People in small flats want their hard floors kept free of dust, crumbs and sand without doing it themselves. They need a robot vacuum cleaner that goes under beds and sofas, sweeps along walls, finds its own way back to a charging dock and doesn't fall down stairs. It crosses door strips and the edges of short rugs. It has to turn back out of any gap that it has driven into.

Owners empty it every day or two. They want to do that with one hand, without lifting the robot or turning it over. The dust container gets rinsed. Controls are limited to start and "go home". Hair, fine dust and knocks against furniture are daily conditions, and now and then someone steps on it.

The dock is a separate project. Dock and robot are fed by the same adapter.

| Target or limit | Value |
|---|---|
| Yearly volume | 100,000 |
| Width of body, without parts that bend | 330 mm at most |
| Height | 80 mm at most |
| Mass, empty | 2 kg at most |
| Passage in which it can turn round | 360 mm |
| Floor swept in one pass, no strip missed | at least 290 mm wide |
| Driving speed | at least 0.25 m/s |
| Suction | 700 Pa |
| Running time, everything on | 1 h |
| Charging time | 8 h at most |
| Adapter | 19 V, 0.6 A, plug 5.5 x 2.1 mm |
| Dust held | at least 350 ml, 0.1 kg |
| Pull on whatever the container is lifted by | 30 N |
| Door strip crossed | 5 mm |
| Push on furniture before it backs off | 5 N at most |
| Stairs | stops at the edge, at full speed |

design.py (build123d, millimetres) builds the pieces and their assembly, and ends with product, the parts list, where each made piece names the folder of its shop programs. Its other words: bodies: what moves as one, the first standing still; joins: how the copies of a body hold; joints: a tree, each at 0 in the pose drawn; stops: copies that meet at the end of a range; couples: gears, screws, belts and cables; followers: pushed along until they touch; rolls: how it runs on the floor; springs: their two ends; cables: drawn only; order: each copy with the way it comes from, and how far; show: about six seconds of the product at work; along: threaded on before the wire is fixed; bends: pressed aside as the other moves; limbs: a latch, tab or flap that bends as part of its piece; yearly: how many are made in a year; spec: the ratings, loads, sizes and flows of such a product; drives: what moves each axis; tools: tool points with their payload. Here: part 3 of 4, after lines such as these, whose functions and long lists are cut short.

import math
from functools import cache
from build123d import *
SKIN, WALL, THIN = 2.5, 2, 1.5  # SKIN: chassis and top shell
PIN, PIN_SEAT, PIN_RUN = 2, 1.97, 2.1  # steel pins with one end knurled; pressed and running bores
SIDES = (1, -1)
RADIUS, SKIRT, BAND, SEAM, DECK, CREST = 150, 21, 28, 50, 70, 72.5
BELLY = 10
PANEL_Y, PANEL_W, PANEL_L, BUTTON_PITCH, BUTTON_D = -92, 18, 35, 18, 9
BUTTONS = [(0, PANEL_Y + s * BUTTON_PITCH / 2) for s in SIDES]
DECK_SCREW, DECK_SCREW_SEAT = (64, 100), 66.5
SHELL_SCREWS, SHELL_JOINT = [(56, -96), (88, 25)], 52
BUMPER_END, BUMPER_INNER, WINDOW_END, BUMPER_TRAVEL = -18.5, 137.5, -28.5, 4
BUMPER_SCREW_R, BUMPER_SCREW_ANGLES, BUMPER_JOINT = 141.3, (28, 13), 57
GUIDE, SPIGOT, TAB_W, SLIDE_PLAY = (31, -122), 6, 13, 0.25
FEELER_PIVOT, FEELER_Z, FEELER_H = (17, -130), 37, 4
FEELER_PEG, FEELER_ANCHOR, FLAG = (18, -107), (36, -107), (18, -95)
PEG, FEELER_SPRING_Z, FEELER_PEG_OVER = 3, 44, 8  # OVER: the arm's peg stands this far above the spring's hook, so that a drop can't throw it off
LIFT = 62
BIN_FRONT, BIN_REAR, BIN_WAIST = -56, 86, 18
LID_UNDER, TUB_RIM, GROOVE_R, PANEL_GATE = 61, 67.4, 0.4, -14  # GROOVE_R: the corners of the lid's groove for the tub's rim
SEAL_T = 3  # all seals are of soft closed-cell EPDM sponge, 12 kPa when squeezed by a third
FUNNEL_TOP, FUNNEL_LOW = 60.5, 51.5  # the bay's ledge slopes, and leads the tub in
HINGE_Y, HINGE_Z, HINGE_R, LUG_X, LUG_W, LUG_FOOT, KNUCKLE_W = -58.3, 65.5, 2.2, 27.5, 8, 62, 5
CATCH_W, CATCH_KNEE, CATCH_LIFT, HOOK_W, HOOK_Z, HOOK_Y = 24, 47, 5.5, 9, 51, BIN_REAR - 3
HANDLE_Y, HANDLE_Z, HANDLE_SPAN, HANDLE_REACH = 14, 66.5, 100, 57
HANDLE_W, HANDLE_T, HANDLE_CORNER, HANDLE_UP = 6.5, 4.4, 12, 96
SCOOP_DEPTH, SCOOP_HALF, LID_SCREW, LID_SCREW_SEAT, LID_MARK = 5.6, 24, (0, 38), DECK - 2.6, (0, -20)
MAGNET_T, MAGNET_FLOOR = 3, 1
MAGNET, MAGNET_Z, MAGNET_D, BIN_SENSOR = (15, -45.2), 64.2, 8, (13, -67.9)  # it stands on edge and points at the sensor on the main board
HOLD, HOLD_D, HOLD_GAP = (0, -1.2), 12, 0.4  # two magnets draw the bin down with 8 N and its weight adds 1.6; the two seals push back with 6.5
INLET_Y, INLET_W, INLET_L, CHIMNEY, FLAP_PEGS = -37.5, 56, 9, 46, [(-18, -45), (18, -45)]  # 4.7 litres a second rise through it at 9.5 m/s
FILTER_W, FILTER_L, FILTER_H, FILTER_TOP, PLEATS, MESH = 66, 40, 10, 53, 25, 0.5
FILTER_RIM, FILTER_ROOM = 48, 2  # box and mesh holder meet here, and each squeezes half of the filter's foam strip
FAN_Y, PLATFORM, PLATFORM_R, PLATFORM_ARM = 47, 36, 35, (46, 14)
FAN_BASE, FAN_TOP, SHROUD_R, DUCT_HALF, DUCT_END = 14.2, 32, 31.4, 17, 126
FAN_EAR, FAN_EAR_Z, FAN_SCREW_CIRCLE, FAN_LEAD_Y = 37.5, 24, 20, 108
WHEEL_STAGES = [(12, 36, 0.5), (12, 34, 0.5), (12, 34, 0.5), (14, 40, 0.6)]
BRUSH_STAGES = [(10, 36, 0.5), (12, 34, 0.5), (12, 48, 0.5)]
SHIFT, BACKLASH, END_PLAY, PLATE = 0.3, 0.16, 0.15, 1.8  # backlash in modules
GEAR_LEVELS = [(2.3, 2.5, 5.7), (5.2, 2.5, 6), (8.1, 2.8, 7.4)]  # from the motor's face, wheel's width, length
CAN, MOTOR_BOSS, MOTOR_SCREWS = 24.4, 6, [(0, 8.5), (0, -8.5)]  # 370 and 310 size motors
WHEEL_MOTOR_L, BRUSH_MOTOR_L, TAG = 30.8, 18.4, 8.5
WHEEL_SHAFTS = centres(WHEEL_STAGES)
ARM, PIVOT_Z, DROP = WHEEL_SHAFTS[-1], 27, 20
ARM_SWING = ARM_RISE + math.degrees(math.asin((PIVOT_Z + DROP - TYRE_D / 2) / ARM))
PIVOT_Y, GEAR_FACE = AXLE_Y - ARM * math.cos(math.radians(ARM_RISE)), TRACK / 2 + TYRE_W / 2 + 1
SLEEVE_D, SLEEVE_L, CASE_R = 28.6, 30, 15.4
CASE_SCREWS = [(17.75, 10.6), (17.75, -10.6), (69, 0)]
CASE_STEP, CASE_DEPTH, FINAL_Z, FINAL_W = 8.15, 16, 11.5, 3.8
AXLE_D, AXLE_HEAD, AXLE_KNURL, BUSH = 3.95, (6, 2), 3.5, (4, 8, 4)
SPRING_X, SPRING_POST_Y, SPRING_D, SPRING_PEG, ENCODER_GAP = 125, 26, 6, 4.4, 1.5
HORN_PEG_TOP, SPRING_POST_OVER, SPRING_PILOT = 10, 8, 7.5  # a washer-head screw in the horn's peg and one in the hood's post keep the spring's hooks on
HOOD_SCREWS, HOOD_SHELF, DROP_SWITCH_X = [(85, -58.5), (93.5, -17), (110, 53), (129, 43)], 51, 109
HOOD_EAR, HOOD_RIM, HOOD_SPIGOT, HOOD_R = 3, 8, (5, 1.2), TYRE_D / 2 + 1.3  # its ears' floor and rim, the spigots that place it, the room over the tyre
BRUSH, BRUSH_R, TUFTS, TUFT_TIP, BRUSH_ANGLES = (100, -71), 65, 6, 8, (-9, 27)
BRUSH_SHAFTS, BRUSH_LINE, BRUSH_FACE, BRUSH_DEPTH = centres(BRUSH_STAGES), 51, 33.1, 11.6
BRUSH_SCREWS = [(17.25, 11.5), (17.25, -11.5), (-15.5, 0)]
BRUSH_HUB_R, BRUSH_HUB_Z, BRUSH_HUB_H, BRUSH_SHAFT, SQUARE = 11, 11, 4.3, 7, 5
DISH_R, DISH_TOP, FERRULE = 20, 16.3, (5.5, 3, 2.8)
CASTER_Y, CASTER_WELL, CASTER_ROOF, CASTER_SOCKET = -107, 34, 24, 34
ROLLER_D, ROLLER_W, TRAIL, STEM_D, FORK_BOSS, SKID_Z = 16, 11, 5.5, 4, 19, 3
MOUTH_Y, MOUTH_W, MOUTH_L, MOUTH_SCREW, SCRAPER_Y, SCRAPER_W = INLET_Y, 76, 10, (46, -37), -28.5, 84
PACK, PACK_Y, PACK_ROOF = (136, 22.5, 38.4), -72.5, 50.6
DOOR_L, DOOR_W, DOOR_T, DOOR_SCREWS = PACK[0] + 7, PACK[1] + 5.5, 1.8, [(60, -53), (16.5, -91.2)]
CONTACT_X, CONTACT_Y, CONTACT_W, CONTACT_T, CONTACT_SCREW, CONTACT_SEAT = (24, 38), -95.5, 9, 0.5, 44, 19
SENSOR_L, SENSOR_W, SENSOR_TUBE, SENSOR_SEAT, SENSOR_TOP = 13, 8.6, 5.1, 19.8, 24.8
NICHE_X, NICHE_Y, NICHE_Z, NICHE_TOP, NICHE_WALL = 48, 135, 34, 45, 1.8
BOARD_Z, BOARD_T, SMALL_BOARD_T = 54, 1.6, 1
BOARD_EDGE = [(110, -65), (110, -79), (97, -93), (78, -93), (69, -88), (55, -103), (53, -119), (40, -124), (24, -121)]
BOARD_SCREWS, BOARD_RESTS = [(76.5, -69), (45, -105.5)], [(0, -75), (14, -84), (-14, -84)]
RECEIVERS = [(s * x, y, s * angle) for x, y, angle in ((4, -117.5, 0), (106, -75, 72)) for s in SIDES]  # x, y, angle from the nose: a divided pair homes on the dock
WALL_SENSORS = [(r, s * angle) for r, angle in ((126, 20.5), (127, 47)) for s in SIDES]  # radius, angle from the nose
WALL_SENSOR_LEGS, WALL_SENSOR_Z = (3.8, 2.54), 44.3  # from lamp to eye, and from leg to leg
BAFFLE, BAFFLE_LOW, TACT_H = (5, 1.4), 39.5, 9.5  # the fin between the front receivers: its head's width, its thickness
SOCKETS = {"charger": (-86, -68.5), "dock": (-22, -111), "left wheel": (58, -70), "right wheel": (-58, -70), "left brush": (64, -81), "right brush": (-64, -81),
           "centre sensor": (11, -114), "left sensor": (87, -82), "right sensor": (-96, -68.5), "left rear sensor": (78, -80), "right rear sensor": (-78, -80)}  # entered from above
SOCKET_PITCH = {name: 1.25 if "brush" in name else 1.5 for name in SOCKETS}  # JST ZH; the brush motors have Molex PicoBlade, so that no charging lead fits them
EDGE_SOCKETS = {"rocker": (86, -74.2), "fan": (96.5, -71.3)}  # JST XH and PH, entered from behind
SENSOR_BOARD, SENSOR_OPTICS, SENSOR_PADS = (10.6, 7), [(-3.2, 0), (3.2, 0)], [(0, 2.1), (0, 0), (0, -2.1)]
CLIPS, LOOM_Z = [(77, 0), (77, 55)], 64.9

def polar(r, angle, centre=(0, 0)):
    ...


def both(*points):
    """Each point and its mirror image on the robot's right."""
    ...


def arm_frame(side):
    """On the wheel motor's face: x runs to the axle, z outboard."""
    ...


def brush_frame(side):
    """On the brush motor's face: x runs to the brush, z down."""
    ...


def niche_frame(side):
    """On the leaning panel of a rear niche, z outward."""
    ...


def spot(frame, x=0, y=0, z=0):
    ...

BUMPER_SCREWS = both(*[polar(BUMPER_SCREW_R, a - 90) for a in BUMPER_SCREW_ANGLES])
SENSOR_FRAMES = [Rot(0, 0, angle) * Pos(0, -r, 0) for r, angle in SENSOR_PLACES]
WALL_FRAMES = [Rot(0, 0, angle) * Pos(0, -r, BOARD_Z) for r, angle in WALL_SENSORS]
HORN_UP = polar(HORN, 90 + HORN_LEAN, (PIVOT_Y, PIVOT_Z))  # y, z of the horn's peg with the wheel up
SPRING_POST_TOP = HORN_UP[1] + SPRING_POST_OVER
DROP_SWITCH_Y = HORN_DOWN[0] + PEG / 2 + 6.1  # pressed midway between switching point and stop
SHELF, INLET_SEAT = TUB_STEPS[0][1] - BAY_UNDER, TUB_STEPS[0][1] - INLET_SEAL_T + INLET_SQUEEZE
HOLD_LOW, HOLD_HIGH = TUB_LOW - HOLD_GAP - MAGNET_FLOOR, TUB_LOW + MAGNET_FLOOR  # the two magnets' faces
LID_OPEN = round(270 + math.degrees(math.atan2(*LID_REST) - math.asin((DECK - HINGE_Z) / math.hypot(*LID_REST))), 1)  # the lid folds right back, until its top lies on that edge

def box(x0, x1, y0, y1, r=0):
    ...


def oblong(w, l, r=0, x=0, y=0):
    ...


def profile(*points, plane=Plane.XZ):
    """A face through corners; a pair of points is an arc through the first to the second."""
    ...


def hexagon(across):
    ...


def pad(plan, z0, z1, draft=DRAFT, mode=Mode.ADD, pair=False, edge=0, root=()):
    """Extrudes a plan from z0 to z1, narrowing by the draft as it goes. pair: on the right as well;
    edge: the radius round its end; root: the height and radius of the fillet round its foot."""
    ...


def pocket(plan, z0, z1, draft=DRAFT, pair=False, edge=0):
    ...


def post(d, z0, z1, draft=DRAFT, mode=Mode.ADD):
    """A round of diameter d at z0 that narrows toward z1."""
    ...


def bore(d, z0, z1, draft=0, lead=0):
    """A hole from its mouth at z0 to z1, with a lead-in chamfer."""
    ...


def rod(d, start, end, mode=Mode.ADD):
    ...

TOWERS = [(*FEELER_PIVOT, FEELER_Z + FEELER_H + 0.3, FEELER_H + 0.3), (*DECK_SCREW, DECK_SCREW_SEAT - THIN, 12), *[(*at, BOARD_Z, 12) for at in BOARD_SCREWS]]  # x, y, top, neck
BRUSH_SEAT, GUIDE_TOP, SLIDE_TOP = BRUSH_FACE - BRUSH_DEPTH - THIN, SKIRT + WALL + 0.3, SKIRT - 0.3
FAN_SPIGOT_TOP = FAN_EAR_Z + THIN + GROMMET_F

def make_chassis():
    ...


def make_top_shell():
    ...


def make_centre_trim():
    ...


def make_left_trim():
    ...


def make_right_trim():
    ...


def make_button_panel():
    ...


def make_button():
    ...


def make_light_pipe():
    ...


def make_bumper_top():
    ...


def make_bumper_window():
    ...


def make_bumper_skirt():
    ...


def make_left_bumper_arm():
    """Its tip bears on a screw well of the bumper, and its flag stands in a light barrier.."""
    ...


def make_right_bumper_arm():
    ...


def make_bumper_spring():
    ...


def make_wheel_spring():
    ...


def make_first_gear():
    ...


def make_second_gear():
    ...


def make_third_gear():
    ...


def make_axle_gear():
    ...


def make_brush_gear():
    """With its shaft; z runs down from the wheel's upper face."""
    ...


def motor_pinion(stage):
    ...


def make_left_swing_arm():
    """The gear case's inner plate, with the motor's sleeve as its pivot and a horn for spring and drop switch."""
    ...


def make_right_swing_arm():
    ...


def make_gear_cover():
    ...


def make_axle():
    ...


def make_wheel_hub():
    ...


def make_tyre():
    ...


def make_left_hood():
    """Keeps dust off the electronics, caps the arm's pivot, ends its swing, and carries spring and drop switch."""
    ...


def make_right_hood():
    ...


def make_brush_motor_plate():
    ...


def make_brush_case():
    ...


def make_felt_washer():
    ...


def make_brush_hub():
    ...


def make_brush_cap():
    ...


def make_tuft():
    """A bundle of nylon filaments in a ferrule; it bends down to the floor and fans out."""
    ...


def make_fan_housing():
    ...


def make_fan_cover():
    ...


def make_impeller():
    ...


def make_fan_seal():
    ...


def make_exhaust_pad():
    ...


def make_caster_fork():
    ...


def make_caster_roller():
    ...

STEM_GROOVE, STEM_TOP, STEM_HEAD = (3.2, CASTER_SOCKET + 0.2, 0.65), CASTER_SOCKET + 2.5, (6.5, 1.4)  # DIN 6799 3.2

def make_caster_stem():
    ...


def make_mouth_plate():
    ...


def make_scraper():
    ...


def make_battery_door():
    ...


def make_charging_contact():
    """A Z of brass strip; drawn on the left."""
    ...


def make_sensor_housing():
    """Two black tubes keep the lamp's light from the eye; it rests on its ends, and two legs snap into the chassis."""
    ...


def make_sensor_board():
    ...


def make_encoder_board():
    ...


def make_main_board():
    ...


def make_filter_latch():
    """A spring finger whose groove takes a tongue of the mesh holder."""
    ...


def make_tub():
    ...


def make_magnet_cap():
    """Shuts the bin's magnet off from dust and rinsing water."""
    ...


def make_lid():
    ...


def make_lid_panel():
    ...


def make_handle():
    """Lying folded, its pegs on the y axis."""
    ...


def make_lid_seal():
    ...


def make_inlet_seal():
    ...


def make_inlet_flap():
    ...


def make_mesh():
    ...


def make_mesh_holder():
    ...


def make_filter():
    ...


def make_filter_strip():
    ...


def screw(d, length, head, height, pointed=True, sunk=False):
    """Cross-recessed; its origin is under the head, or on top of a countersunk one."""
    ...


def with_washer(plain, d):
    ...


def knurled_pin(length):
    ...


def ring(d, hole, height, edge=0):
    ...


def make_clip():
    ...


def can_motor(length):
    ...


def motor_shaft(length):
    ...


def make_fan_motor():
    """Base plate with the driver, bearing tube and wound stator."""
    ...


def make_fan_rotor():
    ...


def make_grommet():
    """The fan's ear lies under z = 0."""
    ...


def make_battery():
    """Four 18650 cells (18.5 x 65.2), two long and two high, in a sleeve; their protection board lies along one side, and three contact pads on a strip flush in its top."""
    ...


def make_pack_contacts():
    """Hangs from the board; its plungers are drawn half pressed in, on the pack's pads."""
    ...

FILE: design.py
def make_optic():
    """A 3 mm lamp or phototransistor; hangs from z = 0."""
    with BuildPart() as optic:
        post(3, 0, -5.2, 0)
        fillet(optic.edges().group_by(Axis.Z)[0], 1.4)
        post(3.8, 0, -1, 0)
    return optic.part


def make_light_barrier():
    """Hangs from z = 0."""
    with BuildPart() as fork:
        pad(oblong(6.4, 13.4), 0, -10, 0)
        pocket(oblong(8, 5), -3, -10, 0)
    return fork.part


def make_receiver():
    """Hangs from z = 0 on three legs, its lens to -y."""
    with BuildPart() as receiver:
        pad(oblong(6.4, 3), -7, -14, 0)
        with GridLocations(2.54, 0, 3, 1):
            pad(oblong(0.5, 0.4), 0, -7, 0)
        with Locations((0, -1.2, -11)):
            Sphere(2.2)
    return receiver.part


def make_wall_sensor():
    """An infrared lamp and its eye in one black case, which looks to -y; it hangs from z = 0 on four bent legs."""
    axis, (apart, pitch) = WALL_SENSOR_Z - BOARD_Z, WALL_SENSOR_LEGS
    with BuildPart() as sensor:
        pad(box(-3.7, 3.7, -8.7, -2.5), axis - 2.5, axis + 2.5, 0)
        for x in (-apart / 2, apart / 2):
            rod(3, (x, -8.7, axis), (x, -7.7, axis), Mode.SUBTRACT)
            for way in (-pitch / 2, pitch / 2):
                pad(oblong(0.5, 0.5, 0, x, way), 0, axis - way, 0)
                pad(box(x - 0.25, x + 0.25, -2.5, way + 0.25), axis - way - 0.25, axis - way + 0.25, 0)
    return sensor.part


def make_tact_body():
    with BuildPart() as body:
        pad(oblong(6, 6), 0, 3.5, 0)
        with GridLocations(0, 4.5, 1, 2):
            pad(oblong(9, 0.7), 0, 0.3, 0)
        bore(3.7, 3.5, 2.45)
    return body.part


def make_tact_plunger():
    with BuildPart() as plunger:
        post(3.5, 2.7, TACT_H, 0)
        chamfer(plunger.edges().group_by(Axis.Z)[-1], 0.15)
    return plunger.part


LEVER_TRAVEL = 10.5  # degrees, of the 13 x 6 microswitch
MICRO_HX = -5.4  # lever's hinge along x
MICRO_HY = 5.3  # lever's hinge above the mounting holes
MICRO_REACH = 10.8  # lever's length from its hinge
MICRO_LIFT = 12.5  # lever's slope at rest
MICRO_WIDE = 3.2  # lever width
MICRO_ROLLER = 0  # roller diameter, 0 for a plain lever
MICRO_RISE = 0  # roller's axis above the lever
MICRO_L = 12.8  # case length
MICRO_H = 6.5  # case height
MICRO_T = 5.8  # case thickness
MICRO_BELOW = 1.5  # mounting holes above the case's foot
MICRO_PITCH = 6.5  # between the mounting holes
MICRO_HOLE = 2  # mounting hole
MICRO_PX = -1.5  # plunger from the middle, along x
MICRO_PD = 1.6  # plunger diameter
MICRO_TX = [-5.08, 0, 5.08]  # terminals along x
MICRO_TERM_W = 1.2  # terminal width
MICRO_TERM_L = 3.5  # terminal length
MICRO_TERM_T = 0.5  # terminal thickness
MICRO_EYE = 0  # hole in the terminal, 0 for none


def make_micro_case():
    top = MICRO_H - MICRO_BELOW
    with BuildPart() as case:
        with Locations((0, top - MICRO_H / 2, MICRO_T / 2)):
            Box(MICRO_L, MICRO_H, MICRO_T)
        chamfer(case.edges().filter_by(Axis.Z), 0.4)
        with Locations((-MICRO_PITCH / 2, 0, MICRO_T / 2), (MICRO_PITCH / 2, 0, MICRO_T / 2)):
            Cylinder(MICRO_HOLE / 2, MICRO_T, mode=Mode.SUBTRACT)
        with Locations((MICRO_PX, top - 1.4, MICRO_T / 2)):
            Box(MICRO_PD + 0.9, 2.8, MICRO_PD + 0.1, mode=Mode.SUBTRACT)  # the plunger's guide
        with Locations((MICRO_HX, MICRO_HY, MICRO_T / 2)):
            Cylinder(0.65, MICRO_WIDE + 0.2, mode=Mode.SUBTRACT)  # groove for the lever's hinge
        with BuildSketch(Plane.XY.offset(MICRO_T - 1.2)):
            with Locations((0, top - MICRO_H / 2)):
                Rectangle(MICRO_L, MICRO_H)
                Rectangle(MICRO_L - 0.4, MICRO_H - 0.4, mode=Mode.SUBTRACT)
        extrude(amount=0.15, mode=Mode.SUBTRACT)  # joint of case and cover
    return case.part


def make_micro_lever():
    under = (MICRO_PX - MICRO_HX) * math.tan(math.radians(MICRO_LIFT)) + MICRO_HY  # the lever's height over the plunger
    foot = MICRO_H - MICRO_BELOW - 1
    with BuildPart() as lever:
        with Locations(Location((MICRO_HX, MICRO_HY, MICRO_T / 2), (0, 0, MICRO_LIFT))):
            Cylinder(0.6, MICRO_WIDE)  # rolled end, the hinge
            with Locations((MICRO_REACH / 2, 0, 0)):
                Box(MICRO_REACH, 0.3, MICRO_WIDE)
            if MICRO_ROLLER:
                with Locations((MICRO_REACH, MICRO_RISE / 2 + 0.3, MICRO_WIDE / 2 - 0.15), (MICRO_REACH, MICRO_RISE / 2 + 0.3, 0.15 - MICRO_WIDE / 2)):
                    Box(2, MICRO_RISE + 0.9, 0.3)  # ears
                with Locations((MICRO_REACH, MICRO_RISE, 0)):
                    Cylinder(MICRO_ROLLER / 2, MICRO_WIDE - 0.6)
                    Cylinder(0.6, MICRO_WIDE + 0.4)
        with Locations(Location((MICRO_PX, (under - 0.1 + foot) / 2, MICRO_T / 2), (90, 0, 0))):
            Cylinder(MICRO_PD / 2, under - 0.1 - foot)  # the plunger, which follows the lever
    return lever.part


def make_micro_terminals():
    with BuildPart() as tabs:
        with Locations(*[(x, -MICRO_BELOW - MICRO_TERM_L / 2, MICRO_T / 2) for x in MICRO_TX]):
            Box(MICRO_TERM_T, MICRO_TERM_L, MICRO_TERM_W)
        if MICRO_EYE:
            with Locations(*[Location((x, -MICRO_BELOW - MICRO_TERM_L + 2.2, MICRO_T / 2), (0, 90, 0)) for x in MICRO_TX]):
                Cylinder(MICRO_EYE / 2, 2, mode=Mode.SUBTRACT)
    return tabs.part


def make_rocker_housing():
    with BuildPart() as housing:
        pad(oblong(15, 10.5, 1), 0, 1.5, 0)
        pad(oblong(13.2, 8.2), 0, -10.5, 0)
        for s in SIDES:  # snap wedges
            extrude(profile((s * 6.55, -0.8), (s * 7.3, -2.4), (s * 6.55, -6.8)), 1.9, both=True)
        pocket(oblong(11.2, 6.8), -4, 2, 0)
        rod(1.3, (0, -3.85, 0.75), (0, 3.85, 0.75), Mode.SUBTRACT)
        with Locations((0, 0), (5, 0)):
            pad(oblong(0.8, 2.8), -10.5, -16.5, 0)
    return housing.part


def make_rocker():
    with BuildPart() as rocker:
        with Locations(Location((0, 0, 0.75), (0, -11, 0))):
            add(Pos(0, 3.25, 0) * Solid.extrude(profile((0, 1.05), (5.05, 2.05), ((5.45, 0), (5.05, -2)), (-5.05, -2), ((-5.45, 0), (-5.05, 2.05))), (0, -6.5, 0)))
        rod(1.2, (0, -3.8, 0.75), (0, 3.8, 0.75))
    return rocker.part


def make_jack():
    with BuildPart() as jack:
        post(10, 0, 2, 0)
        post(8, 0, -8, 0)
        post(6.5, -8, -13, 0)
        bore(5.7, 2, -7)
        post(2.1, -7, 0, 0)
    return jack.part


def make_jack_nut():
    with BuildPart() as nut:
        pad(hexagon(13), 0, 4, 0)
        bore(8, 0, 4)
    return nut.part


def make_encoder_magnet():
    return ring(12, PIN - 0.03, 2)


# Places of the assembly
FLIP, RAISED = Rot(180, 0, 0), Pos(0, 0, LIFT)
ARMS, BRUSH_DRIVES = [arm_frame(s) for s in SIDES], [brush_frame(s) for s in SIDES]
AXLES = [frame * Pos(ARM, 0) for frame in ARMS]
ENCODERS = [frame * Pos(0, 0, -WHEEL_MOTOR_L - ENCODER_GAP) * FLIP for frame in ARMS]
BRUSHES = [Pos(s * BRUSH[0], BRUSH[1]) * Rot(0, 0, angle) for s, angle in zip(SIDES, BRUSH_ANGLES)]
BRUSH_TURNS = [90 + s * (BRUSH_LINE - 90) - angle for s, angle in zip(SIDES, BRUSH_ANGLES)]  # from the case's line
DROP_SWITCHES = [Location(Plane((s * DROP_SWITCH_X, DROP_SWITCH_Y, HOOD_SHELF + (s > 0) * MICRO_T), (s, 0, 0), (0, 0, -s))) for s in SIDES]
CONTACTS = [Pos(0, CONTACT_Y) * Rot(0, 0, turn) for turn in (0, 180)]
FAN_FLOOR, BOARD_TOP = Pos(0, FAN_Y, FAN_BASE + THIN), BOARD_Z + BOARD_T
WHEEL_SPRING_ENDS = [[(s * SPRING_X, y, HORN_UP[1]) for y in (HORN_UP[0] - SPRING_PEG / 2, SPRING_POST_Y + SPRING_PEG / 2)] for s in SIDES]
SPRING_SCREWS = [(Pos(s * (GEAR_FACE + HORN_PEG_TOP), *HORN_UP) * Rot(0, s * 90, 0), Pos(s * SPRING_X, SPRING_POST_Y, SPRING_POST_TOP)) for s in SIDES]
BUMPER_SPRING_ENDS = [[(s * x, FEELER_PEG[1], FEELER_SPRING_Z) for x in (FEELER_PEG[0] - PEG / 2, FEELER_ANCHOR[0] + PEG / 2)] for s in SIDES]


def meshed(shaft, z):
    """The places of a gear in both brush drives, turned into mesh with the brush as it stands."""
    ratio = math.prod(-wheel / pinion for pinion, wheel, _ in BRUSH_STAGES[shaft:])
    return [frame * Pos(BRUSH_SHAFTS[shaft], 0, z) * Rot(0, 0, turn * ratio) for frame, turn in zip(BRUSH_DRIVES, BRUSH_TURNS)]


def between(start, end):
    return Location(Plane(start, z_dir=Vector(end) - Vector(start)))


if __name__ == "__main__":
    long_screw, short_screw, case_screw = screw(2.9, 9.5, 5.5, 2.4), screw(2.2, 6.5, 4.2, 1.8), screw(2.2, 19, 4.2, 1.8)
    motor_screw, sunk_screw, washer_screw = screw(2, 4, 4, 1.6, pointed=False), screw(2.9, 9.5, 5.5, 0, sunk=True), with_washer(long_screw, 9)
    first_gear, second_gear, third_gear, axle_gear, brush_gear = make_first_gear(), make_second_gear(), make_third_gear(), make_axle_gear(), make_brush_gear()
    wheel_motor, wheel_shaft, wheel_pinion = can_motor(WHEEL_MOTOR_L), motor_shaft(WHEEL_MOTOR_L + 7), motor_pinion(WHEEL_STAGES[0])
    brush_motor, brush_shaft, brush_pinion = can_motor(BRUSH_MOTOR_L), motor_shaft(BRUSH_MOTOR_L), motor_pinion(BRUSH_STAGES[0])
    short_pin, middle_pin, long_pin, bush = knurled_pin(10), knurled_pin(14), knurled_pin(18), ring(BUSH[1], BUSH[0], BUSH[2], 0.2)
    gear_cover, axle, wheel_hub, tyre, wheel_spring = make_gear_cover(), make_axle(), make_wheel_hub(), make_tyre(), make_wheel_spring()
    encoder_board, encoder_magnet = make_encoder_board(), make_encoder_magnet()
    micro_case, micro_lever, micro_terminals = make_micro_case(), make_micro_lever(), make_micro_terminals()
    motor_plate, brush_case, felt, brush_hub, brush_cap, tuft = make_brush_motor_plate(), make_brush_case(), make_felt_washer(), make_brush_hub(), make_brush_cap(), make_tuft()
    button, tact_body, tact_plunger, light_barrier, bumper_spring = make_button(), make_tact_body(), make_tact_plunger(), make_light_barrier(), make_bumper_spring()
    sensor_housing, sensor_board, contact, grommet = make_sensor_housing(), make_sensor_board(), make_charging_contact(), make_grommet()
    receiver, wall_sensor, filter_latch = make_receiver(), make_wall_sensor(), make_filter_latch()
    optic, hold_magnet, small_washer_screw = make_optic(), ring(HOLD_D, 0, MAGNET_T, 0.2), with_washer(short_screw, 8)
    assembly = Compound(children=[
        Location() * make_chassis(),  # Chassis-1
        Location() * make_top_shell(),  # Top shell-1
        Location() * make_centre_trim(),  # Centre trim-1
        Location() * make_left_trim(),  # Left trim-1
        Location() * make_right_trim(),  # Right trim-1
        Location() * make_button_panel(),  # Button panel-1
        Pos(0, PANEL_Y) * make_light_pipe(),  # Light pipe-1
        *[Pos(*at) * button for at in BUTTONS],  # Button
        *[Pos(*at, SHELL_JOINT - WALL) * FLIP * long_screw for at in both(*SHELL_SCREWS)],  # Shell screw
        *[Pos(*at, DECK_SCREW_SEAT) * long_screw for at in both(DECK_SCREW)],  # Deck screw
        Location() * make_bumper_top(),  # Bumper top-1
        Location() * make_bumper_window(),  # Bumper window-1
        Location() * make_bumper_skirt(),  # Bumper skirt-1
        *[Pos(*at, BUMPER_JOINT - THIN) * FLIP * short_screw for at in BUMPER_SCREWS],  # Bumper screw
        *[Pos(*at, GUIDE_TOP) * washer_screw for at in both(GUIDE)],  # Guide screw
        Location() * make_left_bumper_arm(),  # Left bumper arm-1
        Location() * make_right_bumper_arm(),  # Right bumper arm-1
        *[Pos(*at, TOWERS[0][2]) * washer_screw for at in both(FEELER_PIVOT)],  # Pivot screw
        *[between(*ends) * bumper_spring for ends in BUMPER_SPRING_ENDS],  # Bumper spring
        ARMS[0] * make_left_swing_arm(),  # Left swing arm-1
        ARMS[1] * make_right_swing_arm(),  # Right swing arm-1
        *[arm * gear_cover for arm in ARMS],  # Gear cover
        *[arm * Pos(*at, CASE_STEP + THIN) * short_screw for arm in ARMS for at in CASE_SCREWS],  # Gear cover screw
        *[arm * wheel_motor for arm in ARMS],  # Wheel motor
        *[arm * wheel_shaft for arm in ARMS],  # Wheel motor shaft
        *[arm * Pos(0, 0, 2) * wheel_pinion for arm in ARMS],  # Wheel pinion

        *[frame * Pos(*at, PLATE) * motor_screw for frame in ARMS + BRUSH_DRIVES for at in MOTOR_SCREWS],  # Motor screw
        *[frame * encoder_board for frame in ENCODERS],  # Encoder board
        *[frame * Pos(0, 0, SMALL_BOARD_T + 2.2) * encoder_magnet for frame in ENCODERS],  # Encoder magnet
        *[arm * Pos(WHEEL_SHAFTS[1], 0) * short_pin for arm in ARMS],  # Short gear pin
        *[arm * Pos(x, 0) * long_pin for arm in ARMS for x in WHEEL_SHAFTS[2:4]],  # Long gear pin
        *[arm * Pos(WHEEL_SHAFTS[1], 0, GEAR_LEVELS[0][0]) * first_gear for arm in ARMS],  # First gear
        *[arm * Pos(WHEEL_SHAFTS[2], 0, GEAR_LEVELS[1][0]) * second_gear for arm in ARMS],  # Second gear
        *[arm * Pos(WHEEL_SHAFTS[3], 0, GEAR_LEVELS[2][0]) * third_gear for arm in ARMS],  # Third gear
        *[frame * Pos(0, 0, FINAL_Z) * axle_gear for frame in AXLES],  # Axle gear
        *[frame * Pos(0, 0, z) * bush for frame in AXLES for z in (-BUSH[2], FINAL_Z - END_PLAY - BUSH[2])],  # Axle bush
        *[frame * axle for frame in AXLES],  # Axle
        *[frame * wheel_hub for frame in AXLES],  # Wheel hub
        *[frame * tyre for frame in AXLES],  # Tyre
        Location() * make_left_hood(),  # Left wheel hood-1
        Location() * make_right_hood(),  # Right wheel hood-1
        *[Pos(*at, PIVOT_Z + HOOD_EAR) * long_screw for at in both(*HOOD_SCREWS)],  # Hood screw
        *[between(*ends) * wheel_spring for ends in WHEEL_SPRING_ENDS],  # Suspension spring
        *[place * small_washer_screw for places in SPRING_SCREWS for place in places],  # Spring screw
        *[frame * micro_case for frame in DROP_SWITCHES],  # Wheel drop switch
        *[frame * micro_lever for frame in DROP_SWITCHES],  # Wheel drop switch lever
        *[frame * micro_terminals for frame in DROP_SWITCHES],  # Wheel drop switch terminals
        *[frame * motor_plate for frame in BRUSH_DRIVES],  # Brush motor plate
        *[frame * brush_case for frame in BRUSH_DRIVES],  # Brush gear case
        *[frame * Pos(*at) * FLIP * case_screw for frame in BRUSH_DRIVES for at in BRUSH_SCREWS],  # Brush drive screw
        *[frame * brush_motor for frame in BRUSH_DRIVES],  # Brush motor
        *[frame * brush_shaft for frame in BRUSH_DRIVES],  # Brush motor shaft
        *[place * brush_pinion for place in meshed(0, 2)],  # Brush pinion
        *[frame * Pos(x, 0) * middle_pin for frame in BRUSH_DRIVES for x in BRUSH_SHAFTS[1:3]],  # Brush gear pin
        *[place * first_gear for place in meshed(1, GEAR_LEVELS[0][0])],  # First gear
        *[place * second_gear for place in meshed(2, GEAR_LEVELS[1][0])],  # Second gear
        *[place * brush_gear for place in meshed(3, GEAR_LEVELS[2][0])],  # Brush gear
        *[frame * Pos(0, 0, DISH_TOP - 1) * felt for frame in BRUSHES],  # Felt washer
        *[frame * brush_hub for frame in BRUSHES],  # Brush hub
        *[frame * brush_cap for frame in BRUSHES],  # Brush cap
        *[frame * Rot(0, 0, k * 360 / TUFTS) * tuft for frame in BRUSHES for k in range(TUFTS)],  # Brush tuft
        *[frame * Pos(0, 0, BRUSH_HUB_Z - THIN) * FLIP * short_screw for frame in BRUSHES],  # Brush screw
        Location() * make_fan_housing(),  # Fan housing-1
        Location() * make_fan_cover(),  # Fan cover-1
        FAN_FLOOR * make_fan_motor(),  # Fan motor-1
        FAN_FLOOR * make_fan_rotor(),  # Fan motor rotor-1
        *[Pos(*polar(FAN_SCREW_CIRCLE / 2, a, (0, FAN_Y)), FAN_BASE) * FLIP * motor_screw for a in (30, 150, 270)],  # Fan motor screw
        Pos(0, FAN_Y) * make_impeller(),  # Impeller-1
        Pos(0, FAN_Y, FAN_TOP + 1.6) * make_fan_seal(),  # Fan seal-1
        Pos(0, DUCT_END - THIN - 0.2, (FAN_TOP + FAN_BASE + THIN) / 2) * Rot(90, 0, 0) * make_exhaust_pad(),  # Exhaust pad-1
        *[Pos(*at, FAN_EAR_Z + THIN) * grommet for at in both((FAN_EAR, FAN_Y))],  # Fan mount
        *[Pos(*at, FAN_SPIGOT_TOP) * small_washer_screw for at in both((FAN_EAR, FAN_Y))],  # Fan screw
        Pos(0, INLET_Y, INLET_SEAT) * make_inlet_seal(),  # Inlet seal-1
        Pos(*HOLD, HOLD_LOW - MAGNET_T) * hold_magnet,  # Holding magnet-1
        Location() * make_mouth_plate(),  # Mouth plate-1
        Location() * make_scraper(),  # Scraper lip-1
        *[Pos(*at, BELLY - SKIN) * FLIP * sunk_screw for at in both(MOUTH_SCREW)],  # Mouth screw
        Pos(0, CASTER_Y) * make_caster_fork(),  # Caster fork-1
        Pos(0, CASTER_Y) * make_caster_stem(),  # Caster stem-1
        Pos(0, CASTER_Y, STEM_GROOVE[1] + 0.02) * make_clip(),  # Caster clip-1
        Pos(0, CASTER_Y + TRAIL, ROLLER_D / 2) * Rot(0, 90, 0) * make_caster_roller(),  # Caster roller-1
        Pos(-9, CASTER_Y + TRAIL, ROLLER_D / 2) * Rot(0, 90, 0) * long_pin,  # Caster pin-1
        Pos(0, PACK_Y, BELLY + DOOR_T) * make_battery(),  # Battery pack-1
        Location() * make_battery_door(),  # Battery door-1
        *[Pos(*at, BELLY) * FLIP * sunk_screw for at in both(*DOOR_SCREWS)],  # Door screw
        *[frame * contact for frame in CONTACTS],  # Charging contact
        *[frame * Pos(CONTACT_SCREW, 0, CONTACT_SEAT + CONTACT_T) * short_screw for frame in CONTACTS],  # Contact screw
        niche_frame(1) * make_rocker_housing(),  # Power switch-1
        niche_frame(1) * make_rocker(),  # Power switch rocker-1
        niche_frame(-1) * make_jack(),  # Charging socket-1
        niche_frame(-1) * Pos(0, 0, -NICHE_WALL - 4) * make_jack_nut(),  # Socket nut-1
        *[frame * sensor_housing for frame in SENSOR_FRAMES],  # Floor sensor housing
        *[frame * Pos(0, 0, SENSOR_TOP) * sensor_board for frame in SENSOR_FRAMES],  # Floor sensor board
        *[frame * Pos(*SENSOR_OPTICS[0], SENSOR_TOP) * optic for frame in SENSOR_FRAMES],  # Floor sensor lamp
        *[frame * Pos(*SENSOR_OPTICS[1], SENSOR_TOP) * optic for frame in SENSOR_FRAMES],  # Floor sensor eye
        Pos(0, 0, BOARD_Z) * make_main_board(),  # Main board-1
        *[Pos(*at, BOARD_TOP) * long_screw for at in both(*BOARD_SCREWS)],  # Board screw
        *[Pos(*at, BOARD_TOP) * tact_body for at in BUTTONS],  # Tactile switch
        *[Pos(*at, BOARD_TOP) * tact_plunger for at in BUTTONS],  # Tactile switch plunger
        *[Pos(*at, BOARD_Z) * light_barrier for at in both(FLAG)],  # Light barrier
        *[Pos(x, y, BOARD_Z) * Rot(0, 0, angle) * receiver for x, y, angle in RECEIVERS],  # Infrared receiver
        *[frame * wall_sensor for frame in WALL_FRAMES],  # Wall sensor
        Location() * make_pack_contacts(),  # Battery contacts-1
        RAISED * make_tub(),  # Bin tub-1
        RAISED * Pos(*HOLD, HOLD_HIGH) * hold_magnet,  # Holding magnet-2
        RAISED * Pos(*HOLD) * make_magnet_cap(),  # Magnet cap-1
        *[RAISED * Pos(0, FAN_Y) * Rot(0, 0, turn) * filter_latch for turn in (0, 180)],  # Filter latch
        RAISED * Pos(0, 0, CHIMNEY) * make_inlet_flap(),  # Inlet flap-1
        RAISED * Pos(0, FAN_Y, FILTER_TOP - FILTER_H) * make_filter(),  # Fine filter-1
        RAISED * Pos(0, FAN_Y, FILTER_RIM) * make_filter_strip(),  # Fine filter seal-1
        RAISED * Pos(0, FAN_Y, FILTER_TOP) * make_mesh(),  # Mesh screen-1
        RAISED * Pos(0, FAN_Y) * make_mesh_holder(),  # Mesh holder-1
        RAISED * Pos(0, 0, LID_UNDER - SEAL_T) * make_lid_seal(),  # Lid seal-1
        RAISED * make_lid(),  # Bin lid-1
        RAISED * make_lid_panel(),  # Lid panel-1
        RAISED * Pos(*LID_SCREW, LID_SCREW_SEAT) * short_screw,  # Lid screw-1
        RAISED * Pos(MAGNET[0], MAGNET[1] + MAGNET_T / 2, MAGNET_Z) * Rot(90, 0, 0) * ring(MAGNET_D, 0, MAGNET_T, 0.2),  # Bin magnet-1
        *[RAISED * Pos(s * (LUG_X + LUG_W / 2), HINGE_Y, HINGE_Z) * Rot(0, -s * 90, 0) * middle_pin for s in SIDES],  # Hinge pin
        RAISED * Pos(0, HANDLE_Y, HANDLE_Z) * Rot(0, -HANDLE_UP, 0) * make_handle(),  # Handle-1
    ])


# The product
X, Y, Z, DOWN = [1, 0, 0], [0, 1, 0], [0, 0, 1], [0, 0, -1]
HANDS = [("left", 1, 1), ("right", -1, 2)]  # name, side, number of its copies
BLACK, SATIN, WHITE = "#222224 plastic", "#2c2c2f plastic", "white plastic"


def copies(piece, count, k=1):
    """The k-th set of so many copies."""
    return [f"{piece}-{(k - 1) * count + n + 1}" for n in range(count)]


def made(folder, material, finish, **more):
    return {"folder": folder, "material": material, "finish": finish, **more}


def bought(name, material, finish, grams, **more):
    return {"bought": name, "material": material, "finish": finish, "grams": grams, **more}


def put(what, way=None, travel=30, **more):
    return {"put": [what] if isinstance(what, str) else what, **({"from": way, "travel": travel} if way else {}), **more}


def hinge(name, on, at, axis, **more):
    return {"name": name, "type": "hinge", "on": on, "moves": name, "at": list(at), "axis": axis, **more}


def lead(d, colour, corners, start):
    """A wire along straight runs, with bends of over three diameters."""
    points = [Vector(c) for c in corners]
    ways = [(b - a).normalized() for a, b in zip(points, points[1:])]
    through = [(points[0], ways[0])]
    for corner, before, after in zip(points[1:], ways, ways[1:]):
        back = max(3.2 * d * math.tan(math.radians(before.get_angle(after)) / 2), 1.5)
        through += [(corner - before * back, before), (corner + after * back, after)]
    through.append((points[-1], ways[-1]))
    return {"d": d, "finish": f"{colour} plastic", "through": [[start if k == 0 else "frame", list(p), list(w)] for k, (p, w) in enumerate(through)]}


def harness(d, socket, cores, *corners, start="frame"):
    """Up to four wires in a bundle. Each core is (colour, its terminal, its pin's place along the socket of the main board, in pitches)."""
    wires = []
    for (colour, terminal, pin), nest in zip(cores, ((1, 1, 1), (1, -1, -1), (-1, 1, -1), (-1, -1, 1))):
        way = [Vector(corner) + Vector(nest) * d / 2 for corner in corners]
        if socket in SOCKETS:
            x, y = SOCKETS[socket][0] + SOCKET_PITCH[socket] * pin, SOCKETS[socket][1]
            plug = [(x, y, way[-1].Z), (x, y, BOARD_TOP)]
        else:
            x, y = EDGE_SOCKETS[socket][0] + (2.5 if socket == "rocker" else 2) * pin, EDGE_SOCKETS[socket][1]
            plug = [(x, BOARD_EDGE[0][1] + 12, BOARD_TOP + 2.6), (x, y, BOARD_TOP + 2.6)]
        wires.append(lead(d, colour, [terminal, *way, *plug], start))
    return wires


def along_bay(s, z):
    """From the rear through the clips, and up behind the wheel motor."""
    clip = CLIPS[0][0]
    return [(s * clip, 72, z), (s * clip, -14, z), (s * clip, -24, z + 28)]


def sensor_cores(frame):
    return [(colour, spot(frame, *at, SENSOR_TOP + SMALL_BOARD_T), pin) for colour, at, pin in zip(("orange", "red", "black"), SENSOR_PADS, (0, -1, 1))]


MOTOR_THREADS = [{"male": False, "d": 2, "pitch": 0.4, "from": [x, y, 0], "to": [x, y, -3]} for x, y in MOTOR_SCREWS]
FAN_THREADS = [{"male": False, "d": 2, "pitch": 0.4, "from": [*polar(FAN_SCREW_CIRCLE / 2, a), 0], "to": [*polar(FAN_SCREW_CIRCLE / 2, a), 3]} for a in (30, 150, 270)]
WHEEL_MOTOR = "brushed DC motor 370, 12 V, 6000 rpm, 4 W, stall 22 mN m, with rear shaft and suppression capacitor"
BRUSH_MOTOR = "brushed DC motor 310, 12 V, 6100 rpm, 1.5 W, stall 8 mN m, with suppression capacitor"
FAN_MOTOR = "brushless DC motor 22 mm with driver, ball bearings, knurled shaft and speed output, 14.4 V, 15000 rpm, 18 W"
FILTER = "pleated fine dust filter E10, 66 x 40 x 10, 25 pleats, with a closed-cell foam strip 3 x 6 round its frame"
MICROSWITCH, TACT = "subminiature microswitch with lever, 13 x 6, 3 A, PCB", "tactile switch 6 x 6 x 9.5, surface mount, 1.6 N"
ROCKER = "rectangular rocker switch 15 x 10.5, cut-out 13.5 x 8.5, 1-pole, 3 A"
WASHER_SCREW = bought("washer-head screw for plastics 2.9 x 9.5, head 9, cross recess", "steel", "zinc steel", 1, threads=[{"male": True, "d": 2.9, "pitch": -1.3, "from": [0, 0, 0], "to": [0, 0, -9.5]}])
SMALL_WASHER_SCREW = bought("washer-head screw for plastics 2.2 x 6.5, head 8, cross recess", "steel", "zinc steel", 0.5, threads=[{"male": True, "d": 2.2, "pitch": -1, "from": [0, 0, 0], "to": [0, 0, -6.5]}])
MOTOR_SCREW = bought("pan head screw ISO 7045 M2 x 4 with nylon locking patch, cross recess", "steel", "zinc steel", 0.2, threads=[{"male": True, "d": 2, "pitch": 0.4, "from": [0, 0, 0], "to": [0, 0, -4]}])
SUNK_SCREW = bought("countersunk tapping screw ISO 7050 2.9 x 9.5, cross recess", "steel", "zinc steel", 0.5, threads=[{"male": True, "d": 2.9, "pitch": -1.3, "from": [0, 0, -1.3], "to": [0, 0, -9.5]}])

pieces = {
    "Chassis": made("chassis", "ABS", BLACK),
    "Top shell": made("top_shell", "ABS", SATIN),
    "Centre trim": made("centre_trim", "ABS", SATIN),
    "Left trim": made("left_trim", "ABS", SATIN),
    "Right trim": made("right_trim", "ABS", SATIN),
    "Button panel": made("button_panel", "PC", "black plastic"),
    "Button": made("button", "ABS", "#3a3a3d plastic"),
    "Light pipe": made("light_pipe", "PC", WHITE),
    "Bumper top": made("bumper_top", "ABS", BLACK),
    "Bumper window": made("bumper_window", "PC", "#121214 plastic"),  # clear to infrared
    "Bumper skirt": made("bumper_skirt", "ABS", BLACK),
    "Left bumper arm": made("left_bumper_arm", "acetal (POM)", BLACK),
    "Right bumper arm": made("right_bumper_arm", "acetal (POM)", BLACK),
    "Bumper spring": made("bumper_spring", "spring steel", "steel"),
    "Left swing arm": made("left_swing_arm", "ABS", BLACK),
    "Right swing arm": made("right_swing_arm", "ABS", BLACK),
    "Gear cover": made("gear_cover", "ABS", BLACK),
    "First gear": made("first_gear", "acetal (POM)", WHITE),
    "Second gear": made("second_gear", "PA6", "#e6dfc8 plastic"),
    "Third gear": made("third_gear", "acetal (POM)", WHITE),
    "Axle gear": made("axle_gear", "PA6", "#e6dfc8 plastic"),
    "Axle": made("axle", "cold-heading steel C10C", "nickel"),
    "Wheel hub": made("wheel_hub", "ABS", "dark grey plastic"),
    "Tyre": made("tyre", "rubber NR", "black rubber"),
    "Left wheel hood": made("left_hood", "ABS", BLACK),
    "Right wheel hood": made("right_hood", "ABS", BLACK),
    "Suspension spring": made("wheel_spring", "spring steel", "steel"),
    "Encoder board": made("encoder_board", "FR4", "green plastic"),
    "Brush motor plate": made("brush_motor_plate", "ABS", BLACK),
    "Brush gear case": made("brush_case", "ABS", BLACK),
    "Brush gear": made("brush_gear", "acetal (POM)", WHITE),
    "Felt washer": made("felt_washer", "felt", "grey felt"),
    "Brush hub": made("brush_hub", "ABS", BLACK),
    "Brush cap": made("brush_cap", "ABS", BLACK),
    "Fan housing": made("fan_housing", "ABS", BLACK),
    "Fan cover": made("fan_cover", "ABS", BLACK),
    "Impeller": made("impeller", "PA6", "dark grey plastic"),
    "Fan seal": made("fan_seal", "foam", "#2b2b2e foam"),
    "Exhaust pad": made("exhaust_pad", "foam", "grey foam"),  # reticulated filter foam
    "Inlet seal": made("inlet_seal", "foam", "black foam"),
    "Mouth plate": made("mouth_plate", "ABS", BLACK),
    "Scraper lip": made("scraper", "TPE", "grey rubber"),
    "Caster fork": made("caster_fork", "acetal (POM)", BLACK),
    "Caster stem": made("caster_stem", "cold-heading steel C10C", "nickel"),
    "Caster roller": made("caster_roller", "PA6", "light grey plastic"),
    "Battery door": made("battery_door", "ABS", BLACK),
    "Charging contact": made("charging_contact", "brass C260", "nickel"),
    "Floor sensor housing": made("sensor_housing", "ABS", BLACK),
    "Floor sensor board": made("sensor_board", "FR4", "green plastic"),
    "Main board": made("main_board", "FR4", "green plastic"),
    "Bin tub": made("tub", "PP", "#c6c7ca plastic"),  # natural, translucent
    "Magnet cap": made("magnet_cap", "PP", "#c6c7ca plastic"),
    "Filter latch": made("filter_latch", "PP", "#c6c7ca plastic"),
    "Inlet flap": made("inlet_flap", "silicone", "light grey rubber"),
    "Mesh screen": made("mesh", "fabric", "white fabric"),  # woven nylon mesh
    "Mesh holder": made("mesh_holder", "PP", "grey plastic"),
    "Lid seal": made("lid_seal", "foam", "black foam"),
    "Bin lid": made("lid", "ABS", BLACK),
    "Lid panel": made("lid_panel", "ABS", SATIN),
    "Handle": made("handle", "PC", BLACK),
    "Wheel motor": bought(WHEEL_MOTOR, "steel", "zinc steel", 50, threads=MOTOR_THREADS),
    "Wheel motor shaft": bought(WHEEL_MOTOR, "steel", "steel", 1),
    "Brush motor": bought(BRUSH_MOTOR, "steel", "zinc steel", 29, threads=MOTOR_THREADS),
    "Brush motor shaft": bought(BRUSH_MOTOR, "steel", "steel", 0.6),
    "Fan motor": bought(FAN_MOTOR, "steel", "copper", 22, threads=FAN_THREADS),
    "Fan motor rotor": bought(FAN_MOTOR, "steel", "zinc steel", 8),
    "Wheel pinion": bought("brass motor pinion, module 0.5, 12 teeth, bore 2", "brass", "brass", 0.7),
    "Brush pinion": bought("brass motor pinion, module 0.5, 10 teeth, bore 2", "brass", "brass", 0.5),
    "Encoder magnet": bought("plastic-bonded ferrite encoder magnet disc 12 x 2, bore 2, 6 poles", "ferrite", "dark grey", 1),
    "Axle bush": bought("sintered bronze bush 4 x 8 x 4", "sintered bronze SINT-A50, oil-soaked", "bronze", 1),
    "Brush tuft": bought("nylon bristle tuft with ferrule, 0.2 filaments", "PA6", "#5a5a5c plastic", 0.3, flexible=True),
    "Fan mount": bought("rubber grommet for an 8 mm hole, 8 x 5, 1.5 mm panel", "rubber", "black rubber", 0.3),
    "Fine filter": bought(FILTER, "paper", "white", 5),
    "Fine filter seal": bought(FILTER, "foam", "black foam", 0.1),
    "Battery pack": bought("lithium-ion battery pack 4S1P 18650, 14.4 V 2.5 Ah, with protection, balancing, thermistor and contact pads", "steel", "blue plastic", 200),
    "Battery contacts": bought("spring-loaded battery connector, 3 poles, pitch 5.08, stroke 2, 5 A", "brass", "black plastic", 0.4),
    "Floor sensor lamp": bought("infrared LED 3 mm IR204, 940 nm", "epoxy", "clear", 0.1),
    "Floor sensor eye": bought("phototransistor 3 mm SFH309FA with daylight filter", "epoxy", "black plastic", 0.1),
    "Wheel drop switch": bought(MICROSWITCH, "pbt", "black plastic", 0.45),
    "Wheel drop switch terminals": bought(MICROSWITCH, "brass", "silver-plated", 0.066),
    "Wheel drop switch lever": bought(MICROSWITCH, "stainless steel 301", "stainless steel", 0.1),
    "Tactile switch": bought(TACT, "pa6", "black plastic", 0.25),
    "Tactile switch plunger": bought(TACT, "pom", "grey plastic", 0.1),
    "Power switch": bought(ROCKER, "pa66", "black plastic", 1.4),
    "Power switch rocker": bought(ROCKER, "pa66", "black plastic", 0.5),
    "Light barrier": bought("slotted photo interrupter ITR9608, gap 5", "PC", "black plastic", 0.6),
    "Infrared receiver": bought("infrared receiver TSOP38238, 38 kHz", "epoxy", "black plastic", 0.3),
    "Wall sensor": bought("reflective infrared sensor ITR20001/T, 940 nm, legs bent square", "epoxy", "black plastic", 0.4),
    "Charging socket": {"bought": "JACK 5.5x2.1"},
    "Socket nut": {"bought": "ISO4035 M8x1"},
    "Bin magnet": {"bought": "MAGNET 8x3"},
    "Holding magnet": {"bought": "MAGNET 12x3"},
    "Caster clip": {"bought": "DIN6799 3.2"},
    **{name: bought(f"knurled pin 2 x {length}, ground, straight knurl 2.2 x 2 at one end", "stainless steel 420", "steel", round(length / 40, 2))
       for name, length in (("Short gear pin", 10), ("Hinge pin", 14), ("Brush gear pin", 14), ("Long gear pin", 18), ("Caster pin", 18))},
    **{name: {"bought": "TAPPING 2.9x9.5"} for name in ("Shell screw", "Deck screw", "Hood screw", "Board screw")},
    **{name: {"bought": "TAPPING 2.2x6.5"} for name in ("Bumper screw", "Gear cover screw", "Brush screw", "Contact screw", "Lid screw")},
    **{name: MOTOR_SCREW for name in ("Motor screw", "Fan motor screw")},
    **{name: WASHER_SCREW for name in ("Guide screw", "Pivot screw")},
    **{name: SMALL_WASHER_SCREW for name in ("Fan screw", "Spring screw")},
    **{name: SUNK_SCREW for name in ("Mouth screw", "Door screw")},
    "Brush drive screw": {"bought": "TAPPING 2.2x19"},
}

bodies = {
    "frame": ["Chassis-1"],
    "bumper": ["Bumper top-1", "Bumper window-1", "Bumper skirt-1", *copies("Bumper screw", 4)],
    "caster": ["Caster fork-1", "Caster stem-1", "Caster clip-1", "Caster pin-1"],
    "caster roller": ["Caster roller-1"],
    "fan": ["Fan motor rotor-1", "Impeller-1"],
    "rocker": ["Power switch rocker-1"],
    "home button": ["Button-1", "Tactile switch plunger-1"],
    "start button": ["Button-2", "Tactile switch plunger-2"],
    "bin": ["Bin tub-1", "Inlet flap-1", "Fine filter-1", "Fine filter seal-1", "Mesh screen-1", "Mesh holder-1", "Holding magnet-2", "Magnet cap-1", *copies("Filter latch", 2), *copies("Hinge pin", 2)],
    "lid": ["Bin lid-1", "Lid panel-1", "Lid screw-1", "Lid seal-1", "Bin magnet-1"],
    "handle": ["Handle-1"],
}
HANDLE_AT, CARRIED = [0, HANDLE_Y, HANDLE_Z + LIFT], 100  # the bin is emptied well clear of the robot
joints = [
    # Each of the bumper's two slots slides by itself, so that a glancing blow turns it by up to 4 degrees; only its straight travel is listed
    {"name": "bumper", "type": "slide", "on": "frame", "moves": "bumper", "at": [0, GUIDE[1], SKIRT + 1], "axis": Y, "range": [0, BUMPER_TRAVEL]},
    hinge("caster", "frame", (0, CASTER_Y, CASTER_ROOF + 5), Z),
    hinge("caster roller", "caster", (0, CASTER_Y + TRAIL, ROLLER_D / 2), X),
    hinge("fan", "frame", spot(FAN_FLOOR, z=3), Z),
    hinge("rocker", "frame", spot(niche_frame(1), z=0.75), list(niche_frame(1).y_axis.direction), range=[0, 22]),
    *[{"name": name, "type": "slide", "on": "frame", "moves": name, "at": [*at, BOARD_TOP + 3], "axis": DOWN, "range": [0, 0.25]} for name, at in zip(("home button", "start button"), BUTTONS)],
    {"name": "bin", "type": "slide", "on": "frame", "moves": "bin", "at": [0, BIN_WAIST, FUNNEL_LOW], "axis": Z, "range": [-LIFT, CARRIED], "comes_out": True, "holds_by": "hand"},
    hinge("lid", "bin", (0, HINGE_Y, HINGE_Z + LIFT), X, range=[0, LID_OPEN], after={"bin": CARRIED, "handle": HANDLE_UP, "lid catch": CATCH_LIFT}, holds_by="hand"),
    hinge("handle", "lid", HANDLE_AT, Y, range=[0, HANDLE_UP], holds_by="hand"),
]
EYES = [*copies("Infrared receiver", len(RECEIVERS)), *copies("Wall sensor", len(WALL_SENSORS))]
joins = [
    *[[trim, "Top shell-1", "glue"] for trim in ("Centre trim-1", "Left trim-1", "Right trim-1", "Button panel-1", "Holding magnet-1")],
    ["Inlet seal-1", "Chassis-1", "glue"],
    # Bonded along both tongues, the window makes one stiff shell of the bumper; the screws clamp it meanwhile
    ["Bumper window-1", "Bumper skirt-1", "glue"], ["Bumper window-1", "Bumper top-1", "glue"],
    ["Light pipe-1", "Button panel-1", "glue"],
    ["Impeller-1", "Fan motor rotor-1", "press"], ["Fan cover-1", "Fan housing-1", "weld"], ["Fan seal-1", "Fan cover-1", "glue"],
    ["Caster stem-1", "Caster fork-1", "press"], ["Caster pin-1", "Caster fork-1", "press"],
    ["Power switch-1", "Chassis-1", "snap"], *[[part, "Main board-1", "solder"] for part in (*EYES, "Battery contacts-1")],
    *[[f"Floor sensor housing-{k}", "Chassis-1", "snap"] for k in range(1, 6)],
    *[[f"Floor sensor {part}-{k}", f"Floor sensor board-{k}", "solder"] for k in range(1, 6) for part in ("lamp", "eye")],
    *[[f"Floor sensor board-{k}", f"Floor sensor housing-{k}", "glue"] for k in range(1, 6)],
    ["Inlet flap-1", "Bin tub-1", "snap"], ["Fine filter seal-1", "Bin tub-1", "press"], ["Mesh holder-1", "Mesh screen-1", "overmould"],
    *[join for latch in copies("Filter latch", 2) for join in ([latch, "Bin tub-1", "weld"], ["Mesh holder-1", latch, "snap"])],
    ["Magnet cap-1", "Bin tub-1", "weld"], ["Lid panel-1", "Bin lid-1", "weld"], ["Lid seal-1", "Bin lid-1", "glue"],
]
# The wheel motor gives 1.1 mN m running and 4.4 at its driver's limit; the brush motor 0.7, and 2 where the controller cuts back.
drives = [{"joint": "fan", "by": ["Fan motor-1", "Fan motor rotor-1"], "rated": 0.008, "peak": 0.012, "speed": 90000}]
stops = [{"joint": "bin", "at": -LIFT, "between": ["Bin tub-1", "Top shell-1"]}, {"joint": "lid", "at": LID_OPEN, "between": ["Lid panel-1", "Bin tub-1"]},
         {"joint": "handle", "at": 0, "between": ["Handle-1", "Lid panel-1"]},
         {"joint": "handle", "at": HANDLE_UP, "between": ["Handle-1", "Bin lid-1"]},
         *[{"joint": "bumper", "at": end, "between": ["Bumper skirt-1", "Chassis-1"]} for end in (0, BUMPER_TRAVEL)]]
couples, followers, springs, modules, fitting = [], [], [], [], []

# Gears, their pins and the swing arms' sleeves run in grease, which is not listed
for (hand, s, k), arm, drive, switch in zip(HANDS, ARMS, BRUSH_DRIVES, DROP_SWITCHES):
    out, back, Hand = [s, 0, 0], [-s, 0, 0], hand.capitalize()
    swing, plate, hood, feeler = f"{hand} swing arm", f"{Hand} swing arm-1", f"{Hand} wheel hood-1", f"{Hand} bumper arm-1"
    pins, bushes, brush_pins, tufts = [f"Short gear pin-{k}", *copies("Long gear pin", 2, k)], copies("Axle bush", 2, k), copies("Brush gear pin", 2, k), copies("Brush tuft", TUFTS, k)
    horn_screw, post_screw = copies("Spring screw", 2, k)
    wheel_train = [f"{hand} wheel {part}" for part in ("rotor", "first gear", "second gear", "third gear")] + [f"{hand} wheel"]
    wheel_gears = [f"{piece}-{k}" for piece in ("Wheel pinion", "First gear", "Second gear", "Third gear", "Axle gear")]
    brush_train = [f"{hand} brush {part}" for part in ("rotor", "first gear", "second gear")] + [f"{hand} brush"]
    brush_gears = [f"Brush pinion-{k}", f"First gear-{k + 2}", f"Second gear-{k + 2}", f"Brush gear-{k}"]
    bodies[swing] = [plate, f"Gear cover-{k}", f"Wheel motor-{k}", f"Encoder board-{k}", *pins, *bushes, *copies("Motor screw", 2, k), *copies("Gear cover screw", 3, k), horn_screw]
    bodies |= {name: [gear] for name, gear in zip(wheel_train + brush_train, wheel_gears + brush_gears)}
    bodies[wheel_train[0]] += [f"Wheel motor shaft-{k}", f"Encoder magnet-{k}"]
    bodies[wheel_train[-1]] += [f"Axle-{k}", f"Wheel hub-{k}", f"Tyre-{k}"]
    bodies[brush_train[0]] += [f"Brush motor shaft-{k}"]
    bodies[brush_train[-1]] += [f"Brush hub-{k}", f"Brush cap-{k}", f"Brush screw-{k}", *tufts]
    bodies |= {f"{hand} bumper arm": [feeler], f"{hand} drop switch": [f"Wheel drop switch lever-{k}"]}
    feeler_at = [s * FEELER_PIVOT[0], FEELER_PIVOT[1], FEELER_Z + FEELER_H / 2]
    joints += [
        hinge(swing, "frame", spot(arm, z=-SLEEVE_L / 2), [-1, 0, 0], range=[0, ARM_SWING], lifted=True, holds_by="load"),
        *[hinge(name, swing, spot(arm, x, 0, z), X) for name, x, z in zip(wheel_train, WHEEL_SHAFTS, (0, 5, 8, 12, 4))],
        *[hinge(name, "frame", spot(drive, x, 0, z), [0, 0, -s]) for name, x, z in zip(brush_train, BRUSH_SHAFTS, (0, 5, 8, 12))],
        hinge(f"{hand} bumper arm", "frame", feeler_at, [0, 0, s], range=[0, 5]),
        hinge(f"{hand} drop switch", "frame", spot(switch, MICRO_HX, MICRO_HY, MICRO_T / 2), [0, 0, s], range=[0, LEVER_TRAVEL]),
    ]
    for train, gears, stages in ((wheel_train, wheel_gears, WHEEL_STAGES), (brush_train, brush_gears, BRUSH_STAGES)):
        couples += [{"follows": train[n], "drive": train[n + 1], "ratio": -stages[n][1] / stages[n][0], "between": gears[n : n + 2]} for n in range(len(stages))[::-1]]
    drives += [{"joint": f"{hand} wheel", "by": [f"Wheel motor-{k}", f"Wheel motor shaft-{k}"], "rated": 0.05, "peak": 0.2, "speed": 520},
               {"joint": f"{hand} brush", "by": [f"Brush motor-{k}", f"Brush motor shaft-{k}"], "rated": 0.02, "peak": 0.06, "speed": 900}]
    stops += [{"joint": swing, "at": end, "between": [plate, hood]} for end in (0, ARM_SWING)]
    followers += [{"joint": f"{hand} bumper arm", "between": [feeler, "Bumper skirt-1"], "toward": -1},
                  {"joint": f"{hand} drop switch", "between": [f"Wheel drop switch lever-{k}", plate], "toward": -1}]
    springs += [{"copy": f"Suspension spring-{k}", "from": [swing, WHEEL_SPRING_ENDS[k - 1][0]], "to": ["frame", WHEEL_SPRING_ENDS[k - 1][1]]},
                {"copy": f"Bumper spring-{k}", "from": [f"{hand} bumper arm", BUMPER_SPRING_ENDS[k - 1][0]], "to": ["frame", BUMPER_SPRING_ENDS[k - 1][1]]}]
    joins += [
        *[[part, plate, "press"] for part in pins + bushes], *[[pin, f"Brush motor plate-{k}", "press"] for pin in brush_pins],
        [f"Wheel pinion-{k}", f"Wheel motor shaft-{k}", "press"], [f"Encoder magnet-{k}", f"Wheel motor shaft-{k}", "press"], [f"Encoder board-{k}", f"Wheel motor-{k}", "solder"],
        [f"Axle gear-{k}", f"Axle-{k}", "press"], [f"Wheel hub-{k}", f"Axle-{k}", "press"], [f"Tyre-{k}", f"Wheel hub-{k}", "press"],
        [f"Wheel drop switch-{k}", hood, "glue"], [f"Brush pinion-{k}", f"Brush motor shaft-{k}", "press"], [f"Brush cap-{k}", f"Brush hub-{k}", "weld"],
        [f"Felt washer-{k}", "Chassis-1", "glue"], [f"Hinge pin-{k}", "Bin tub-1", "press"],
        [f"Tactile switch-{k}", "Main board-1", "solder"], [f"Light barrier-{k}", "Main board-1", "solder"],
    ]
    modules += [
        {"group": f"{hand} road wheel", "steps": [put(f"Wheel hub-{k}"), put(f"Tyre-{k}", back, 20)]},
        {"group": f"{hand} wheel module", "steps": [
            put(plate), put(bushes[0], back, 10), put(bushes[1], out, 10), put(pins, out), put([f"Wheel motor-{k}", f"Wheel motor shaft-{k}"], back, 45),
            put(copies("Motor screw", 2, k), out, 20), *[put(gear, out) for gear in wheel_gears], put(f"Axle-{k}", out, 40), put(f"Gear cover-{k}", out),
            put(copies("Gear cover screw", 3, k), out, 20), put(f"@{hand} road wheel", back, 45), put(f"Encoder board-{k}", back, 15), put(f"Encoder magnet-{k}", back, 15)]},
        {"group": f"{hand} hood", "steps": [put(hood), put([f"Wheel drop switch{part}-{k}" for part in ("", " lever", " terminals")], Z, 20)]},
        {"group": f"{hand} brush drive", "steps": [
            put(f"Brush motor plate-{k}"), put(brush_pins, DOWN, 20), put([f"Brush motor-{k}", f"Brush motor shaft-{k}"], Z, 15), put(copies("Motor screw", 2, k + 2), DOWN, 20),
            *[put(gear, DOWN, 20) for gear in brush_gears], put(f"Brush gear case-{k}", DOWN)]},
        {"group": f"{hand} side brush", "steps": [put(f"Brush hub-{k}"), put(tufts, DOWN, 15), put(f"Brush cap-{k}", DOWN, 15)]},
    ]
    fitting += [put(f"@{hand} brush drive", Z, 60), put(copies("Brush drive screw", 3, k), Z, 55), put(f"@{hand} wheel module", Z, 70), put(f"@{hand} hood", Z, 50),
                put(copies("Hood screw", len(HOOD_SCREWS), k), Z, 50), put(f"Suspension spring-{k}", Z, 20), put(horn_screw, out, 20), put(post_screw, Z, 20)]

order = [
    *modules,
    {"group": "caster", "steps": [put("Caster fork-1"), put("Caster stem-1", DOWN, 35), put("Caster roller-1", DOWN, 20), put("Caster pin-1", [-1, 0, 0])]},
    {"group": "fan", "steps": [put("Fan housing-1"), put(["Fan motor-1", "Fan motor rotor-1"], Z), put(copies("Fan motor screw", 3), DOWN, 10), put("Impeller-1", Z, 15), put("Exhaust pad-1", Z, 20),
                               put("Fan cover-1", Z, 10), put("Fan seal-1", Z, 10), put(copies("Fan mount", 2), Z, 15)]},
    *[{"group": f"floor sensor {k}", "steps": [put(f"Floor sensor board-{k}"), put([f"Floor sensor lamp-{k}", f"Floor sensor eye-{k}"], DOWN, 10), put(f"Floor sensor housing-{k}", DOWN, 15)]} for k in range(1, 6)],
    {"group": "bumper", "steps": [put("Bumper skirt-1"), put("Bumper window-1", Z, 35), put("Bumper top-1", Z, 15), put(copies("Bumper screw", 4), DOWN, 45)]},
    {"group": "board", "steps": [put("Main board-1"), *[put([f"Tactile switch-{k}", f"Tactile switch plunger-{k}"], Z, 15) for k in (1, 2)],
                                 put([*copies("Light barrier", 2), *EYES, "Battery contacts-1"], DOWN, 15)]},
    {"group": "panel", "steps": [put("Button panel-1"), put("Light pipe-1", DOWN, 10)]},
    {"group": "shell", "steps": [put("Top shell-1"), put("Holding magnet-1", DOWN, 10), put(["Centre trim-1", "Left trim-1", "Right trim-1"], Z, 10), put("@panel", Z, 20)]},
    {"group": "mouth", "steps": [put("Mouth plate-1"), put("Scraper lip-1", Z, 15)]},
    {"group": "lid top", "steps": [put("Lid panel-1"), put("Handle-1", DOWN, 15, turn={"at": HANDLE_AT, "axis": Y, "angle": HANDLE_UP})]},
    {"group": "lid", "steps": [put("Bin lid-1"), put("Bin magnet-1", Z, 10), put("@lid top", Z, 15), put("Lid screw-1", Z, 15), put("Lid seal-1", DOWN, 20)]},
    {"group": "mesh", "steps": [put("Mesh screen-1"), put("Mesh holder-1", Z, 10)]},  # in the holder's mould
    {"group": "bin", "steps": [put("Bin tub-1"), put("Holding magnet-2", Z, 55), put("Magnet cap-1", Z, 55), put(copies("Filter latch", 2), Z, 35), put("Inlet flap-1", Z),
                               put(["Fine filter-1", "Fine filter seal-1"], Z), put("@mesh", Z), put("@lid", Z, 25), put("Hinge pin-1", X, 50), put("Hinge pin-2", [-1, 0, 0], 50)]},
    put("Chassis-1"),
    put("@caster", DOWN, 35), put("Caster clip-1", [-1, 0, 0], 10),
    put(copies("Charging contact", 2), Z, 60), put(copies("Contact screw", 2), Z, 55),
